We sell accessories for side-by-side off-road vehicles. Loads and mud often hide the corner lights, so owners want a central stop lamp on the rear bar.

1. Volume: 20,000 a year. A middle-priced accessory: cost matters, but not ahead of a long life outdoors.
2. Mounting: on the rear face of a horizontal steel tube, 50.8 mm in diameter. Two 5.5 mm holes run straight through its axis, front to back, 144 mm apart. The owner fits the lamp with one common hand tool, using fixings we supply.
3. Supply: the fused, brake-switched harness ends in a sealed two-pole connector (1.5 mm series). The lamp works from 9 to 16 V, survives one minute at 24 V, and draws no more than 5 W at 13.5 V.
4. Light: red, at least 25 cd on the axis from 12 V upwards, over a lit width of at least 200 mm. One failed light source must not darken the lamp.
5. View: the housing blocks no light within 10° left, right and up, and 5° down. The lamp looks black when off.
6. Size: at most 330 mm wide, 95 mm high and 80 mm out from the tube. At most 450 g with fixings.
7. Abuse: a hand leaning anywhere on the top, or pushing on the light face, with 250 N breaks nothing.
8. Reversing into a flat wall: the light face stays at least 5 mm behind the surface that touches first.
9. Environment: -30 to +65 °C, full sun, stones, rough-ground vibration, IP66 for hose washing. Exposed fixings stand 480 h of salt spray.
10. Service: a dealer can replace a failed light without replacing the outer housing.
11. Making: we are a general vehicle-accessory works with sheet metal, machining, painting, rubber and plastics moulding, plastics joining and electronics assembly. Suppliers cover castings, extrusions, glass, cable, connectors and fasteners.

**Design reasoning**

**1. What the tube, the hand and the hose ask**

Four cases govern the design: 250 N down on the top, 250 N on the light face, a hose on a warm lamp, and a supply between 9 and 24 V. The tube is round and offers only two holes, so the housing must also be kept from rocking on it.

**2. Enough light from 5 W**

- A 21 W filament bulb breaks the power limit, so the source is 18 red LEDs in one row at 13 mm pitch. With lens cells 12 mm across, the lit bar is 17 × 13 + 12 = 233 mm wide.
- The LEDs run as six strings of three, each with a 270 ohm, 2 W resistor, behind one diode that blocks a reversed supply and drops 0.8 V. Four in a string would need 4 × 2.1 + 0.8 = 9.2 V and be all but dark at 9 V. An LED that fails open darkens only its own three.
- The minute at 24 V sets the resistors. At 240 ohm a string would take up to 74 mA, past the LEDs' limit of 70 mA, and put 1.3 W into its resistor. 270 ohm costs a ninth of the light, but holds the string to 66 mA and the resistor to 1.2 W.
- At 13.5 V a string takes (13.5 - 0.8 - 6.3) / 270 = 24 mA, and the lamp 6 × 0.024 × 13.5 = 1.9 W. LEDs with a lower forward voltage bring it to 2.2 W; the rating is 2.0 W.
- A plain smoked lens would give 18 × 1.56 cd × 0.6 = 17 cd, which is too little. Each LED therefore gets a Fresnel cell inside the lens, with an estimated gain of 3.5 on the axis: 59 cd at 13.5 V, and about 36 cd warm at 12 V.
- The tint passes 60 % of red light. Most of the black look comes from the black board and body behind it.

**3. A light that comes out of its housing**

Welding the lens straight to the housing would save a moulding, but one dead board would then scrap everything. Instead, lens, board and lamp body form a sealed unit inside a separate hood. It enters from the front, and three screws hold it from behind at x = -108, 12 and 86 mm. The uneven spacing lets it fit one way only. A 20 mm hole in the hood's back wall passes the plug.

**4. A recess that does not hide the light**

- From tube to lens face the stack takes 37 mm of the 80 allowed. The hood uses 28 mm more, so its lower lip stands 65 mm out from the tube.
- The outer lens ribs, three near each end, and the lens's upper corners come closest to the swept rim and still lie about 9 mm behind it.
- The pocket flares forwards. Its floor falls about 13°, its roof climbs more than 20°, and its ends open 11° or more. The sloping floor also sheds water.

**5. The hood: light, hollow and sunproof**

- It holds about 0.2 litres of material. In die-cast aluminium, even at 2 mm wall, it would weigh 0.2 × 2/3 × 2.7 = 0.36 kg, and the other 160 g of the kit would break the mass limit. ASA at 3 mm weighs about 0.21 kg and stands sunlight better than ABS.
- Skin and pocket are two shells joined at the rim. Behind the lens the pocket becomes a closed well, which is the backbone. Nine braces tie the roof to it and three tie the underside. They are at most 1.8 mm thick, 60 % of the wall, to limit sink marks on the skin.

**6. Holding on to a round tube**

- A flat back would touch the tube along a line and rock. Nine ribs form a saddle round 80° of it.
- M5 screws suit the 5.5 mm holes. At 2 N m each pulls about 2 / (0.2 × 0.005) = 2,000 N. A bare plastic boss, 14.5 mm across with a 5.5 mm hole, would carry 2,000 / 141 = 14 MPa for years and creep. Flanged brass inserts bear on the tube instead, so the preload bypasses the plastic.
- The screw length is 50.8 (tube) + 1.2 (washer) + 8 (thread engaged) = 60 mm.
- The price is that any force pulling the hood off the tube hangs on the inserts' knurls. A hand on the roof levers at them too, so their hold in hot ASA is still to be worked out and proved by a pull test.

**7. Keeping hose water out, and letting air through**

- Lens and body are both polycarbonate, for impact and because they weld to each other. A 0.5 mm ridge on the body melts into the lens's skirt in one unbroken seam. All screws in the unit end in blind holes.
- Cooling from 65 to 15 °C would lower the sealed pressure by 50 / 338 = 15 % and draw water at any weak spot. A membrane vent equalises it. The vent faces the well's back wall, 4.7 mm away, which shields it from jets.
- An EPDM grommet, squeezed 12 %, seals the two wires.
- The board's end holes are slots. Between 20 and -30 °C the body shrinks about 117 × 50 × 10⁻⁶ × 50 = 0.3 mm more than the board at each end. A round 2.6 mm hole leaves a 2.2 mm screw only 0.2 mm.

**8. Processes at 20,000 a year**

- Hood: injection moulded in a two-plate mould without slides. The walls draft along the pocket's axis, with 3° or more on the outer skin. The gate sits at the underside's back edge.
- Lens: injection moulded in a polished tool, with low ribs and prisms under 0.7 mm deep.
- Lamp body: injection moulded, with every hole along the pull.
- Board: 1.6 mm glass-epoxy, routed in panels, with all components on the front for one reflow pass.
- Grommet: compression moulded, parting at the head's shoulder, clear of the sealing waist.
- Bought: inserts, screws, washers, vent, wire and plug. Mounting screws and washers are coated in black zinc flake, and the screws carry a dry locking patch.

**9. Order of assembly**

1. Heat-set the two inserts in the hood.
2. Slide the grommet onto both wires, pass the lead through the body from inside, and pull the grommet in by its tail until its lip springs out. Stick on the vent.
3. Lay the board over the standing wire ends, drive its three screws, solder from the front, and light it once.
4. Weld the lens to the body and leak-test the unit.
5. Feed the lead through the well's back, insert the unit, and drive the body screws from behind.
6. Crimp on the plug, check current and brightness, and pack with two screws and two washers.

**10. Check against the brief**

The model that follows still lacks the stiffer roof ends and rounded web roots called for below, and the lamp can't be released without them. All other figures are for the lamp as modelled.

| Target | Verdict |
|---|---|
| 20,000 a year, middle price | Processes suit the volume; not costed |
| Tube, holes, one tool | Met: screws at 144 mm, one 3 mm hexagon key |
| Connector | Met: sealed two-pole plug, 1.5 mm series |
| 9 to 16 V | Met: 7 mA a string at 9 V, though dim; at most 0.4 W in a 2 W resistor at 16 V |
| 24 V for a minute | To be tested: with at most 17.8 V across its resistor a string takes 17.8 / 270 = 66 mA, under the LEDs' limit of 70 mA, and each 2 W resistor 17.8 × 0.066 = 1.2 W; the LEDs' limit in a lamp at 65 °C is still to be checked |
| 5 W | Met: 1.9 to 2.2 W |
| 25 cd from 12 V | To be tested: about 36 cd estimated |
| 200 mm lit width | Met: 233 mm |
| One failed source | Met: 15 of 18 LEDs stay lit |
| Clear view | Met: the pocket opens 11° or more |
| Black when off | To be judged on samples |
| Size | Met: 296 mm wide, 83 mm high, 65 mm out |
| 450 g | Met: 370 g |
| 250 N on the top | Not met with any margin: an estimated 30 MPa with the load on one end of the roof, about all that sun-hot ASA bears |
| 250 N on the light face | To be tested: five feet and three bosses carry it to the well's back wall |
| 5 mm behind the rim | Met: about 9 mm at the outer ribs |
| Temperature, sun, stones, vibration, IP66 | To be tested |
| 480 h of salt spray | To be tested: the coat is ordered to it |
| Replaceable light | Met: three screws, with the hood off the tube |

The roof's ends overhang the mounts and have no margin when hot. I don't accept that, as a hand may be bearing someone's weight there: more braces to the well or a thicker roof must lower the stress, to be worked out for hot ASA and proved by loading a hot hood at its end, at some cost in mass. The roots of the hood's webs are sharp, which raises stress there: they need a radius, and the sum must count what notch remains.

Trade-offs I accept:
- Resistors are cheap, but brightness follows the supply voltage. The lamp relies on the vehicle's fuse.
- The upper corners of the light field get little help from the prisms, about 17 cd at 13.5 V.
- The 3.5 mm ribs at the mounts may leave sink marks in the well, out of sight behind the lamp unit.
- Only its screws locate the board.

design.py (build123d, millimetres) builds the pieces and their assembly, and ends with product, the parts list, where each made piece names the folder of its shop programs. Its other words: bodies: what moves as one, the first standing still; joins: how the copies of a body hold; cables: drawn only; order: each copy with the way it comes from, and how far; show: about six seconds of the product at work; stands: false if it is held, hung or bolted down; mounted: what a wall, door or bench holds; beside: lies by the product; part_of: the larger machine; yearly: how many are made in a year; spec: the ratings, loads, sizes and flows of such a product.

FILE: design.py
"""Hooded LED stop lamp for the rear bar of a side-by-side, with its mounting screws and washers."""
from math import atan, degrees, radians, tan

from build123d import *


# Hood: x across, y back from its nose along the mould's pull, z up from its underside
WIDTH, HEIGHT, CORNER = 289, 66.5, 15  # the skin's section at the nose
DRAFT, ROOF_SLOPE, LEAN = 3, 12, 15  # ends and underside, roof, rim
SWEEP, BLUNT = 9, 7  # the rim runs back this far from its peak; the weight of that conic
BEVEL_DEPTH, BEVEL_WIDTH, RIM_ROUND = 13, 4, 1.5
BACK_EDGE = [(55, -5), (65, 35), (52.5, 54), (57, 83)]  # y, z along the ends
BACK_ROUND = 10
TAB_BACK, TAB_WIDTH, TAB_SLANT, TAB_ROUND = 66, 140, 48, 3
MOUTH_WIDTH, MOUTH_HEIGHT, MOUTH_CORNER, MOUTH_BOW = 271, 57.5, 7, 3.5  # the pocket's section at the nose
THROAT_WIDTH, THROAT_HEIGHT, THROAT_CORNER = 259, 34, 5  # its section at the lens
THROAT_Y, AXIS_HEIGHT = 34, 36.5  # the place of that section, and the middle of mouth and lens
WALL, INSIDE_ROUND = 3, 0.7
GATE_LAND, GATE_AT = (14, 3, 1), (0, 54.5, -2.9)  # a flat at the underside's back edge, on which the gate is trimmed
WELL_BACK, WELL_DRAFT = 56.5, 1  # behind the throat the pocket runs on as a closed well for the lamp unit
SCREW_HOLE, PLUG_HOLE, DRAIN, DRAINS = 4.2, 20, 4, [(-108, -13.5), (108, -13.5)]  # in the well's back wall
BAR, BAR_FACE = 50.8, 67  # the vehicle's 2 inch tube, on the lens's axis: the screws pass through it and engage 8 mm
MOUNT_PITCH, MOUNT_BOSS, MOUNT_SEAT = 144, 14.5, 20  # each boss stands in a rib of the saddle
WEBS, WEB_PITCH, WEB_DRAFT = 9, 24, 0.5  # each is a brace under the roof and a rib of the saddle; every third has a brace under the floor
BRACE = 0.6 * WALL  # at its thickest, behind the rim
ROOF_BRACE = [(20, 54), (64, 54), (63, 80), (20, 80)]  # y, z
FLOOR_BRACE = [(5, -2), (38, -2), (33, 18), (5, 18)]  # y, z
SADDLE_RIB, MOUNT_RIB, SADDLE_BACK = 2.2, 3.5, 73  # the saddle wraps 80 degrees of the bar
SADDLE = [(WELL_BACK, 17.2), (SADDLE_BACK, 17.5), (SADDLE_BACK, 55.5), (WELL_BACK, 55.8)]  # y, z
WELL_SIDE = [(49, 15), (SADDLE_BACK + 1, 15), (SADDLE_BACK + 1, 57), (64, 57), (55, 73), (49, 73)]  # y, z: what may stand out behind the ends

# Lamp unit: x across, y up, z towards the lens from the weld
WELD_Y = 49  # place in the hood
LENS_WIDTH, LENS_HEIGHT, LENS_CORNER, LENS_ROUND, LENS_DRAFT = 256.5, 32.5, 4, 3, 1.5
LENS_DEPTH, LENS_LEAN, LENS_CROWN, LENS_BOW = 19.3, 4, 140, 16000  # the face's middle, its lean, and its radii upright and lengthwise
RIB_GROUPS, RIB_PITCH, RIB_WIDTH, RIB_BLEND, RIB_ROUND = 212, 8.7, 3.8, 3, 0.6
RIB_SIDE = [(12.5, 18), (7.5, 21), (-2, 20.6), (-9.5, 19.6), (-13.5, 16.5)]  # y, z
FACETS, RING, RING_DRAFT, CELL_RISE = (12, 20, 24), 1.5, 6, 0.25  # prism rings before each LED gather its light to 15 degrees each way
UNIT_WALL, BODY_WALL, BODY_DRAFT = 2.3, 2.5, 1
WELD_RIB = 0.5  # the 90 degree energy director, drawn as moulded: it melts down into the lens's skirt
LIP, LIP_HEIGHT, LIP_PLAY = 1.5, 3, 0.2  # locates the lens and traps the melt
BOSS, BOSS_PILOT, BOSS_DEPTH, BOSSES = 7.5, 3, 11, [(-108, 0), (12, 0), (86, 0)]  # uneven, so that the unit fits one way only
FOOT, FEET, FOOT_PITCH = (1.8, 24), 5, 60  # ribs that take a push on the lens straight to the well's back, and leave the edge free for the horn
POST, POST_PILOT, POST_DEPTH, POST_PITCH = 5, 1.85, 5.6, 117
BOARD_Z, BOARD_LENGTH, BOARD_WIDTH, BOARD_THICK, BOARD_CORNER = 5, 244, 25, 1.6, 2
BOARD_HOLE, BOARD_SLOT = 2.6, 3.8  # the end holes are slots, as the body grows more than the board when hot
LED_PITCH, STRINGS, LEDS_A_STRING = 13, 6, 3
LEAD_AT, WIRE, WIRE_PITCH, WIRE_HOLE = (-12, 4.5), 2.1, 4.6, 1.8
GROMMET_HOLE, GROMMET_WAIST, GROMMET_HEAD, GROMMET_LIP, GROMMET_THICK = 10, 11.4, 14, 13.5, 2
SLEEVE, SLEEVE_LENGTH = 9, 11  # the grommet's tail grips the wires against a pull and eases their bend
VENT_AT, VENT_HOLE, VENT, VENT_THICK = (36, 5), 2.5, 10, 0.3  # the well's back wall keeps jets and mud off it

# Bought parts
MOUNT_SCREW = dict(d=5, length=60, head=9.5, height=2.75, key=3)  # ISO 7380 M5 in its longest stock length
BODY_SCREW = dict(d=3.5, length=13, head=6.6, height=2.9)
BOARD_SCREW = dict(d=2.2, length=6.5, head=4.2, height=1.8)
WASHER, WASHER_BORE, WASHER_THICK = 15, 5.3, 1.2  # DIN 9021 M5
INSERT_HOLE, INSERT_LENGTH = 6.4, 9.5  # the standard hole for an M5 heat-set insert with knurls of 7.1
INSERT_FLANGE, INSERT_FLANGE_THICK = 10, 1  # bears on the bar round its 5.5 hole, so that no plastic carries the preload
PLUG_WIDTH, PLUG_HEIGHT, PLUG_LENGTH, PLUG_PITCH = 16, 11, 26, 6  # sealed 1.5 mm series

SCREWS_AT, SCREW_TURN = [(-35, -94), (-3, -93.5)], 6
WASHERS_AT = [(30, -87), (59, -84)]
PLUG_AT, STOP_LOOP, GROUND_LOOP = (-40, 125), (-8, 73, 79), (-5, 78, 66)

HOOD_BACK = WELL_BACK + WALL
MOUNT_FACE = BAR_FACE - INSERT_FLANGE_THICK
MOUNTS = [(side * MOUNT_PITCH / 2, 0) for side in (-1, 1)]
POSTS = [(n * POST_PITCH, 0) for n in (-1, 0, 1)]
LEDS = [at.position.X for at in GridLocations(LED_PITCH, 0, STRINGS * LEDS_A_STRING, 1).local_locations]
REACH = 200  # past every piece


def slope(angle):
    return tan(radians(angle))


def across(y):
    """The plane across the hood at y, looking towards the nose."""
    return Plane.XZ.offset(-y)


def on_axis(y):
    """The same plane, with its origin on the lens's axis."""
    return across(y).shift_origin((0, y, AXIS_HEIGHT))


def skin(inset=0):
    """The flared skin with its leaning, peaked front and its bevel, open-ended at the back."""
    with BuildPart() as body:
        for y in (-5, SADDLE_BACK + 5):
            low, high = inset - y * slope(DRAFT), HEIGHT - inset + y * slope(ROOF_SLOPE)
            with BuildSketch(across(y)), Locations((0, (low + high) / 2)):
                RectangleRounded(WIDTH - 2 * low, high - low, CORNER - inset)
        loft(ruled=True)
        with BuildSketch(Pos(Y=inset) * Rot(X=-LEAN)):
            with BuildLine():
                end = WIDTH / 2 + 10
                rim = Bezier((-end, SWEEP), (0, 0), (end, SWEEP), weights=(1, BLUNT, 1))
                Polyline(rim @ 1, (end, REACH), (-end, REACH), rim @ 0)
            make_face()
        extrude(amount=REACH, both=True, mode=Mode.INTERSECT)
        front = body.faces().sort_by(Axis.Y)[0]
        share = 1 - inset / BEVEL_DEPTH
        chamfer(front.edges(), BEVEL_WIDTH * share, BEVEL_DEPTH * share, reference=front)
    return body.part


def funnel(wall=0):
    """The pocket from its mouth through its throat to the back of the well; its floor drains forwards."""
    grow = 0.75 * wall
    with BuildPart() as body:
        with BuildSketch(Pos(0, AXIS_HEIGHT * slope(LEAN) + wall, AXIS_HEIGHT) * Rot(X=90 - LEAN)) as mouth:
            with BuildLine():
                x, z = MOUTH_WIDTH / 2 + grow, MOUTH_HEIGHT / 2 + grow
                for side in (-1, 1):
                    ThreePointArc((-x, side * z), (0, side * (z - MOUTH_BOW)), (x, side * z))
                    Line((side * x, -z), (side * x, z))
            make_face()
            fillet(mouth.vertices(), MOUTH_CORNER + grow)
        for y in (THROAT_Y + wall / 5, WELL_BACK + wall):
            with BuildSketch(on_axis(y)):
                grow = wall - (y - THROAT_Y) * slope(WELL_DRAFT)
                RectangleRounded(THROAT_WIDTH + 2 * grow, THROAT_HEIGHT + 2 * grow, THROAT_CORNER + grow)
        loft(ruled=True)
        fillet(body.faces().sort_by(Axis.Y)[-1].edges(), INSIDE_ROUND + wall / 3)
    return body.part


def hood_outside():
    """The skin with its pocket and its rounded rim."""
    body, pocket = skin(), funnel()
    with BuildPart() as hood:
        add(body)
        add(pocket, mode=Mode.SUBTRACT)
        rim = hood.faces().filter_by(GeomType.EXTRUSION)[0]
        fillet(rim.edges(), RIM_ROUND)
        with Locations(GATE_AT):
            Box(*GATE_LAND, align=(Align.CENTER, Align.CENTER, Align.MIN))
    return hood.part


def hood_outline():
    """All that lies in front of the back edge: the stepped ends, the roof's tab, and the well with its saddle."""
    with BuildPart() as body:
        with BuildSketch(Plane.YZ) as side:
            (y0, z0), (y1, z1) = BACK_EDGE[0], BACK_EDGE[-1]
            Polygon((-REACH, -REACH), (y0, -REACH), *BACK_EDGE, (y1, REACH), (-REACH, REACH), align=None)
            fillet(side.vertices().filter_by_position(Axis.Y, z0, z1, inclusive=(False, False)), BACK_ROUND)
        extrude(amount=REACH, both=True)
        with BuildSketch(Plane.XY.offset(AXIS_HEIGHT)) as tab:
            with Locations((0, TAB_BACK)):
                Trapezoid(TAB_WIDTH + TAB_BACK * slope(TAB_SLANT), TAB_BACK / 2, 90 - TAB_SLANT, align=(Align.CENTER, Align.MAX))
            fillet(tab.vertices().group_by(Axis.Y)[-1], TAB_ROUND)
        extrude(amount=REACH - AXIS_HEIGHT)
        with BuildSketch(Plane.YZ):
            Polygon(*WELL_SIDE, align=None)
        extrude(amount=THROAT_WIDTH / 2 + WALL + 1, both=True)
    return body.part


def webs(side, thick, count, pitch):
    """A row of drafted webs with this side view, of this thickness at their front, hollowed for the bar."""
    front = side[0][0]
    with BuildPart() as body:
        with BuildSketch(), Locations((0, front)), GridLocations(pitch, 0, count, 1):
            Trapezoid(thick, SADDLE_BACK + 1 - front, 90 - WEB_DRAFT, align=(Align.CENTER, Align.MIN))
        extrude(amount=REACH, both=True)
        with BuildSketch(Plane.YZ):
            Polygon(*side, align=None)
            with Locations((BAR_FACE + BAR / 2, AXIS_HEIGHT)):
                Circle(BAR / 2, mode=Mode.SUBTRACT)
        extrude(amount=REACH, both=True, mode=Mode.INTERSECT)
    return body.part


def hood_room():
    """The hollow between skin and pocket, with the webs and bosses that stand in it and the holes through the well's back."""
    body, pocket = skin(WALL), funnel(WALL)
    ribs = [webs(ROOF_BRACE, BRACE, WEBS, WEB_PITCH), webs(FLOOR_BRACE, BRACE, WEBS // 3, 3 * WEB_PITCH),
            webs(SADDLE, SADDLE_RIB, WEBS, WEB_PITCH), webs(SADDLE, MOUNT_RIB, len(MOUNTS), MOUNT_PITCH)]
    with BuildPart() as room:
        add(body)
        add(pocket, mode=Mode.SUBTRACT)
        fillet(room.faces().filter_by(GeomType.EXTRUSION)[0].edges(), INSIDE_ROUND)
        add(ribs, mode=Mode.SUBTRACT)
        with BuildSketch(on_axis(MOUNT_FACE)), Locations(*MOUNTS):
            Circle(MOUNT_BOSS / 2)
        extrude(amount=MOUNT_FACE - WELL_BACK, taper=-WELL_DRAFT, mode=Mode.SUBTRACT)
        with BuildSketch(on_axis(MOUNT_FACE)):
            for places, d in ((MOUNTS, INSERT_HOLE), (BOSSES, SCREW_HOLE), ([LEAD_AT], PLUG_HOLE), (DRAINS, DRAIN)):
                with Locations(*places):
                    Circle(d / 2)
        extrude(amount=MOUNT_FACE - WELL_BACK, taper=WEB_DRAFT)
        with BuildSketch(on_axis(MOUNT_FACE)), Locations(*MOUNTS):  # the ribs give way to the inserts' flanges and the hot tip
            Circle(MOUNT_SEAT / 2)
        extrude(amount=SADDLE_BACK - MOUNT_FACE, dir=(0, 1, 0), taper=-DRAFT)
    return room.part


def make_hood():
    outside, outline, room = hood_outside(), hood_outline(), hood_room()
    with BuildPart() as hood:
        add(outside)
        add(outline, mode=Mode.INTERSECT)
        add(room, mode=Mode.SUBTRACT)
    return hood.part


def unit_outline(inset=0):
    """The outline that lens and body share at the weld."""
    with BuildSketch(mode=Mode.PRIVATE) as outline:
        RectangleRounded(LENS_WIDTH - 2 * inset, LENS_HEIGHT - 2 * inset, max(LENS_CORNER - inset, 0.5))
    return outline.sketch


def lens_dome(inset=0):
    """A drafted skirt under a crowned face."""
    with BuildPart() as dome:
        extrude(unit_outline(inset), amount=LENS_DEPTH + 1, taper=LENS_DRAFT)
        with BuildSketch(Plane.YZ):
            with Locations(Pos(0, LENS_DEPTH - inset) * Rot(Z=LENS_LEAN) * Pos(0, -LENS_CROWN)):
                Circle(LENS_CROWN)
            Rectangle(2 * LENS_HEIGHT, 4 * LENS_DEPTH, mode=Mode.INTERSECT)
        revolve(axis=Axis((0, 0, -LENS_BOW), (0, 1, 0)), mode=Mode.INTERSECT)
        fillet(dome.faces().sort_by(Axis.Z)[-1].edges(), LENS_ROUND - inset)
    return dome.part


def make_lens():
    outside, inside = lens_dome(), lens_dome(UNIT_WALL)
    with BuildPart() as rib:
        with BuildSketch(Plane.YZ) as side:
            Polygon(*RIB_SIDE, align=None)
            fillet(side.vertices().sort_by(Axis.X)[1:-1], RIB_BLEND)
        extrude(amount=RIB_WIDTH / 2, both=True)
        fillet([e for e in rib.edges().filter_by(Plane.YZ) if e.length < LENS_HEIGHT / 2], RIB_ROUND)
    with BuildPart() as cell:  # Fresnel cell
        with BuildSketch(Plane.XZ):
            prisms = []
            for n, facet in enumerate(FACETS, 1):
                rise = RING * slope(facet)
                prisms += [(n * RING, 0), (n * RING + rise * slope(RING_DRAFT), -rise)]
            edge = (len(FACETS) + 1) * RING
            Polygon((0, 0), *prisms, (edge, 0), (edge + CELL_RISE, 3 * CELL_RISE), (0, 3 * CELL_RISE), align=None)
        revolve(axis=Axis.Z)
    with BuildPart() as lens:
        add(outside)
        with GridLocations(RIB_GROUPS, 0, 2, 1), GridLocations(RIB_PITCH, 0, 3, 1):
            add(rib.part)
        add(inside, mode=Mode.SUBTRACT)
        with Locations(*[(x, 0, LENS_DEPTH - UNIT_WALL - CELL_RISE - x ** 2 / (2 * LENS_BOW)) for x in LEDS]):
            add(cell.part, rotation=(LENS_LEAN, 0, 0))
    return lens.part


def pilot(d, depth):
    """A drafted pilot hole with a lead-in, down from z = 0."""
    with BuildPart() as pin:
        with BuildSketch(Plane.XZ):
            Polygon((0, -depth), (d / 2 - depth * slope(WEB_DRAFT), -depth), (d / 2, -0.5), (0.6 * d, 0), (0, 0), align=None)
        revolve(axis=Axis.Z)
    return pin.part


def make_lamp_body():
    boss_pilot, post_pilot = pilot(BOSS_PILOT, BOSS_DEPTH), pilot(POST_PILOT, POST_DEPTH)
    with BuildPart() as body:
        extrude(unit_outline(), amount=BODY_WALL, dir=(0, 0, -1), taper=BODY_DRAFT)
        with BuildSketch():  # lip inside the lens's skirt
            add(unit_outline(UNIT_WALL + LIP_PLAY))
            add(unit_outline(UNIT_WALL + LIP_PLAY + LIP), mode=Mode.SUBTRACT)
        extrude(amount=LIP_HEIGHT, taper=LENS_DRAFT)
        seam = unit_outline(UNIT_WALL / 2).wire()
        with BuildSketch(Plane(seam @ 0, x_dir=(0, 0, 1), z_dir=seam % 0)):  # weld rib
            Polygon((0, -WELD_RIB), (WELD_RIB, 0), (0, WELD_RIB), align=None)
        sweep(path=seam)
        with BuildSketch(Plane.XY.offset(BOARD_Z)):  # the board lies on its posts and on the closed ends of the bosses
            for places, d in ((POSTS, POST), (BOSSES, BOSS)):
                with Locations(*places):
                    Circle(d / 2)
        extrude(amount=BOARD_Z, dir=(0, 0, -1), taper=-BODY_DRAFT)
        feet = Plane.XY.offset(WELD_Y - WELL_BACK)
        with BuildSketch(feet):  # bosses and feet stand on the well's back wall
            with Locations(*BOSSES):
                Circle(BOSS / 2)
            with GridLocations(FOOT_PITCH, 0, FEET, 1):
                RectangleRounded(*FOOT, INSIDE_ROUND)
        extrude(amount=WELL_BACK - WELD_Y - BODY_WALL, taper=-BODY_DRAFT)
        back = body.faces().filter_by(Plane.XY).sort_by(SortBy.AREA)[-1]
        fillet([edge for root in back.inner_wires() for edge in root.edges()], INSIDE_ROUND)
        with Locations(feet), Locations(*BOSSES):
            add(boss_pilot, rotation=(180, 0, 0), mode=Mode.SUBTRACT)
        with Locations(Plane.XY.offset(BOARD_Z)), Locations(*POSTS):
            add(post_pilot, mode=Mode.SUBTRACT)
        for at, d in ((LEAD_AT, GROMMET_HOLE), (VENT_AT, VENT_HOLE)):
            with Locations(at):
                Hole(d / 2)
    return body.part


def make_led_board():
    with BuildPart() as board:
        with BuildSketch():
            RectangleRounded(BOARD_LENGTH, BOARD_WIDTH, BOARD_CORNER)
            Circle(BOARD_HOLE / 2, mode=Mode.SUBTRACT)
            with Locations(POSTS[0], POSTS[-1]):
                SlotOverall(BOARD_SLOT, BOARD_HOLE, mode=Mode.SUBTRACT)
        extrude(amount=BOARD_THICK)
    return board.part


def make_grommet():
    """The wall sits in the groove between its head and its lip, whose cone leads in when the tail is pulled."""
    head, waist, lip, tail = GROMMET_HEAD / 2, GROMMET_WAIST / 2, GROMMET_LIP / 2, SLEEVE / 2
    with BuildPart() as grommet:
        with BuildSketch(Plane.XZ):
            Polygon((0, -SLEEVE_LENGTH), (tail - 0.2, -SLEEVE_LENGTH), (tail, -BODY_WALL - 5), (lip, -BODY_WALL - 1), (lip, -BODY_WALL), (waist, -BODY_WALL),
                    (waist, 0), (head, 0), (head - 0.5, GROMMET_THICK), (0, GROMMET_THICK), align=None)
        revolve(axis=Axis.Z)
        with Locations((0, 0, GROMMET_THICK)), GridLocations(WIRE_PITCH, 0, 2, 1):
            CounterSinkHole(WIRE_HOLE / 2, WIRE_HOLE / 2 + 0.5, counter_sink_angle=60)
    return grommet.part


def make_screw(d, length, head, height, key=None):
    """A button head screw with a hexagon socket or, without a key, a pointed pan head screw with a cross recess."""
    edge, crown, tip, point = (0.15 * height, 0.22 * head, d / 2 - 0.6, 0.6) if key else (0.55 * height, 0.33 * head, 0.1 * d, 0.8 * d)
    with BuildPart() as screw:
        with BuildSketch(Plane.XZ):
            with BuildLine():
                side = Polyline((crown, height), (0, height), (0, -length), (tip, -length), (d / 2, point - length), (d / 2, 0), (head / 2, 0), (head / 2, edge))
                RadiusArc(side @ 1, side @ 0, -0.55 * head)
            make_face()
        revolve(axis=Axis.Z)
        with BuildSketch(Plane.XY.offset(height)):
            if key:
                RegularPolygon(key / 2, 6, major_radius=False)
            else:
                for turn in (0, 90):
                    Rectangle(0.55 * head, 0.14 * head, rotation=turn)
        extrude(amount=-0.65 * height, mode=Mode.SUBTRACT)
    return screw.part


def make_washer():
    with BuildPart() as washer:
        with BuildSketch():
            Circle(WASHER / 2)
            Circle(WASHER_BORE / 2, mode=Mode.SUBTRACT)
        extrude(amount=WASHER_THICK)
    return washer.part


def make_insert():  # its knurls lie in the melted wall of the hole and are left off
    with BuildPart() as insert:
        for d, length in ((INSERT_HOLE, INSERT_LENGTH), (INSERT_FLANGE, INSERT_FLANGE_THICK)):
            with BuildSketch():
                Circle(d / 2)
            extrude(amount=-length)
        Hole(MOUNT_SCREW["d"] / 2)
    return insert.part


def make_vent():
    with BuildPart() as vent:
        with BuildSketch():
            Circle(VENT / 2)
        extrude(amount=-VENT_THICK)
    return vent.part


def make_plug():
    with BuildPart() as plug:
        with BuildSketch(across(0)):
            RectangleRounded(PLUG_WIDTH, PLUG_HEIGHT, 3)
        extrude(amount=-PLUG_LENGTH)
        with BuildSketch(across(PLUG_LENGTH)):  # mouth, round two sockets
            RectangleRounded(PLUG_WIDTH - 2.5, PLUG_HEIGHT - 2.5, 2)
            SlotOverall(PLUG_WIDTH - 5, PLUG_HEIGHT - 5.5, mode=Mode.SUBTRACT)
            with GridLocations(PLUG_PITCH, 0, 2, 1):
                Rectangle(2, 1)
        extrude(amount=PLUG_LENGTH / 2, mode=Mode.SUBTRACT)
        with BuildSketch(Plane.YZ), Locations((PLUG_LENGTH / 2, PLUG_HEIGHT / 2)):  # latch
            Polygon((-8, 1.5), (4, 1.5), (4, 0), (10, 0), (7, 3), (-8, 3), align=None)
        extrude(amount=3, both=True)
    return plug.part


HOOD = Rot(X=DRAFT)
UNIT = HOOD * on_axis(WELD_Y).location
PLUG = Pos(*PLUG_AT, PLUG_HEIGHT / 2)
FRONT, BACK = UNIT.z_axis.direction, -UNIT.z_axis.direction


def lying(at):
    head, d, length = (MOUNT_SCREW[size] for size in ("head", "d", "length"))
    return Pos(*at, head / 2) * Rot(Z=SCREW_TURN) * Rot(X=90 - degrees(atan((head - d) / 2 / length)))

def wire(side, colour, top):
    """From its pad through the grommet, up in front of the bar, over a loop behind the tab, to the plug."""
    x, y = LEAD_AT[0] + side * WIRE_PITCH / 2, LEAD_AT[1]
    way = [((UNIT * Pos(x, y, BOARD_Z)).position, BACK), ((UNIT * Pos(x, y, -SLEEVE_LENGTH)).position, BACK),
           ((UNIT * Pos(x, THROAT_HEIGHT / 2 + WALL, WELD_Y - BAR_FACE)).position, (0, 0.3, 1)),
           (top, (-0.8, 0.6, 0)), ((PLUG * Pos(side * PLUG_PITCH / 2)).position, (0, 1, 0))]
    return {"d": WIRE, "finish": colour, "through": [["lamp", at, heading] for at, heading in way]}

if __name__ == "__main__":
    body_screw, board_screw, mount_screw = (make_screw(**sizes) for sizes in (BODY_SCREW, BOARD_SCREW, MOUNT_SCREW))
    insert, washer = make_insert(), make_washer()
    assembly = Compound(children=[
        HOOD * make_hood(),  # Hood-1
        UNIT * make_lens(),  # Lens-1
        UNIT * make_lamp_body(),  # Lamp body-1
        UNIT * Pos(Z=BOARD_Z) * make_led_board(),  # LED board-1
        UNIT * Pos(LEAD_AT) * make_grommet(),  # Grommet-1
        UNIT * Pos(*VENT_AT, -BODY_WALL) * make_vent(),  # Vent-1
        *[UNIT * Pos(*at, BOARD_Z + BOARD_THICK) * board_screw for at in POSTS],  # Board screw
        *[UNIT * Pos(*at, WELD_Y - HOOD_BACK) * Rot(X=180) * body_screw for at in BOSSES],  # Body screw
        *[UNIT * Pos(*at, WELD_Y - BAR_FACE) * Rot(X=180) * insert for at in MOUNTS],  # Insert
        PLUG * make_plug(),  # Plug-1
        *[lying(at) * mount_screw for at in SCREWS_AT],  # Mounting screw
        *[Pos(at) * washer for at in WASHERS_AT],  # Washer
    ])

product = {
    "name": "Hooded LED stop lamp",
    "yearly": 20000,
    "pieces": {
        "Hood": {"folder": "hood", "material": "ASA", "finish": "#2b2d30 matt plastic"},
        "Lens": {"folder": "lens", "material": "PC", "finish": "#30343a clear"},  # UV-stable smoke tint that passes 60% of red light
        "Lamp body": {"folder": "lamp_body", "material": "PC", "finish": "black plastic"},
        "LED board": {"folder": "led_board", "material": "FR4", "finish": "black"},
        "Grommet": {"folder": "grommet", "material": "rubber EPDM", "finish": "black rubber"},
        "Vent": {"bought": "vent membrane on self-adhesive polyester backing, 10 x 0.3", "material": "PET", "finish": "black plastic"},  # the membrane itself is ePTFE
        "Board screw": {"bought": "TAPPING 2.2x6.5", "finish": "blackened steel"},
        "Body screw": {"bought": "TAPPING 3.5x13", "material": "stainless steel 304", "finish": "stainless steel"},
        "Insert": {"bought": "flanged brass heat-set insert M5 x 9.5, knurl 7.1, flange 10 x 1", "material": "brass C360", "finish": "brass",
                   "threads": [{"male": False, "d": MOUNT_SCREW["d"], "pitch": 0.8, "from": [0, 0, 0], "to": [0, 0, -INSERT_LENGTH]}]},
        "Plug": {"bought": "sealed two-pole vehicle plug 12 V 10 A, IP67", "material": "PA6", "finish": "black plastic", "grams": 4},  # a shell with crimped tinned sockets and silicone seals
        "Mounting screw": {"bought": "ISO7380 M5x60", "material": "bolt steel 23MnB4", "finish": "black zinc flake"},  # 5 um to ISO 10683, for 480 h of salt spray; a dry locking patch, tightened to 2 N m
        "Washer": {"bought": "large washer DIN 9021 5.3 x 15 x 1.2", "material": "steel DC01", "finish": "black zinc flake"},  # coated like its screw, as both stand in the wheels' spray
    },
    "joins": [["Lens-1", "Lamp body-1", "weld"],  # ultrasonic, all round, with the horn on the body's back
              ["Grommet-1", "Lamp body-1", "press"],  # pulled in by its tail until the lip springs out, and squeezed 12%
              ["Vent-1", "Lamp body-1", "glue"],  # by its adhesive ring
              ["Insert-1", "Hood-1", "press"], ["Insert-2", "Hood-1", "press"]],  # knurled and melted in hot
    "bodies": {"lamp": ["Hood-1"]},
    "cables": [wire(-1, "red plastic", STOP_LOOP), wire(1, "black plastic", GROUND_LOOP)],
    "stands": False, "mounted": ["Insert-1", "Insert-2"], "part_of": "side-by-side vehicle",
    "beside": ["Mounting screw-1", "Mounting screw-2", "Washer-1", "Washer-2"],
    "order": [
        {"put": ["Hood-1"]},
        {"put": ["Insert-1", "Insert-2"], "from": BACK, "travel": 25},
        {"group": "unit", "steps": [
            {"put": ["Lamp body-1"]},
            {"put": ["Grommet-1"], "from": FRONT, "travel": 25},  # slid onto the wires beforehand, up to 6 mm from their tinned ends
            {"put": ["Vent-1"], "from": BACK, "travel": 15},
            {"put": ["LED board-1"], "from": FRONT, "travel": 20},  # over the two standing wire ends, which are soldered from the front once it is screwed down
            {"put": [f"Board screw-{n}" for n in (1, 2, 3)], "from": FRONT, "travel": 20},
            {"put": ["Lens-1"], "from": FRONT, "travel": 20}]},
        {"put": ["@unit"], "from": FRONT, "travel": 70},  # the lead goes first, through the well's back
        {"put": [f"Body screw-{n}" for n in (1, 2, 3)], "from": BACK, "travel": 30},
        {"put": ["Plug-1"], "from": [0, 0, 1], "travel": 20},  # crimped on the wires' free ends
        {"put": ["Mounting screw-1", "Mounting screw-2", "Washer-1", "Washer-2"], "from": [0, 0, 1], "travel": 20},
    ],
    "show": [{"light": on, "seconds": seconds} for on, seconds in ((False, 1), (True, 1.5), (False, 1), (True, 2.5))],
    "spec": {"volts": 13.5, "watts": 2.0,  # a 12 V system while it charges, behind the vehicle's brake switch and fuse
             "ip": 66, "grams": 370, "mates": [["Insert-1", "M5"], ["Insert-2", "M5"]],
             "loads": [*[{"on": "Hood-1", "newtons": 250, "way": [0, 0, -1], "at": (HOOD * Pos(0, y, HEIGHT + y * slope(ROOF_SLOPE))).position}
                         for y in (TAB_BACK / 2, TAB_BACK - 5)],  # a hand leans on the roof, or on its tab
                       {"on": "Lens-1", "newtons": 250, "way": BACK, "at": (UNIT * Pos(Z=LENS_DEPTH)).position}]},  # a hand pushes on the lens
}
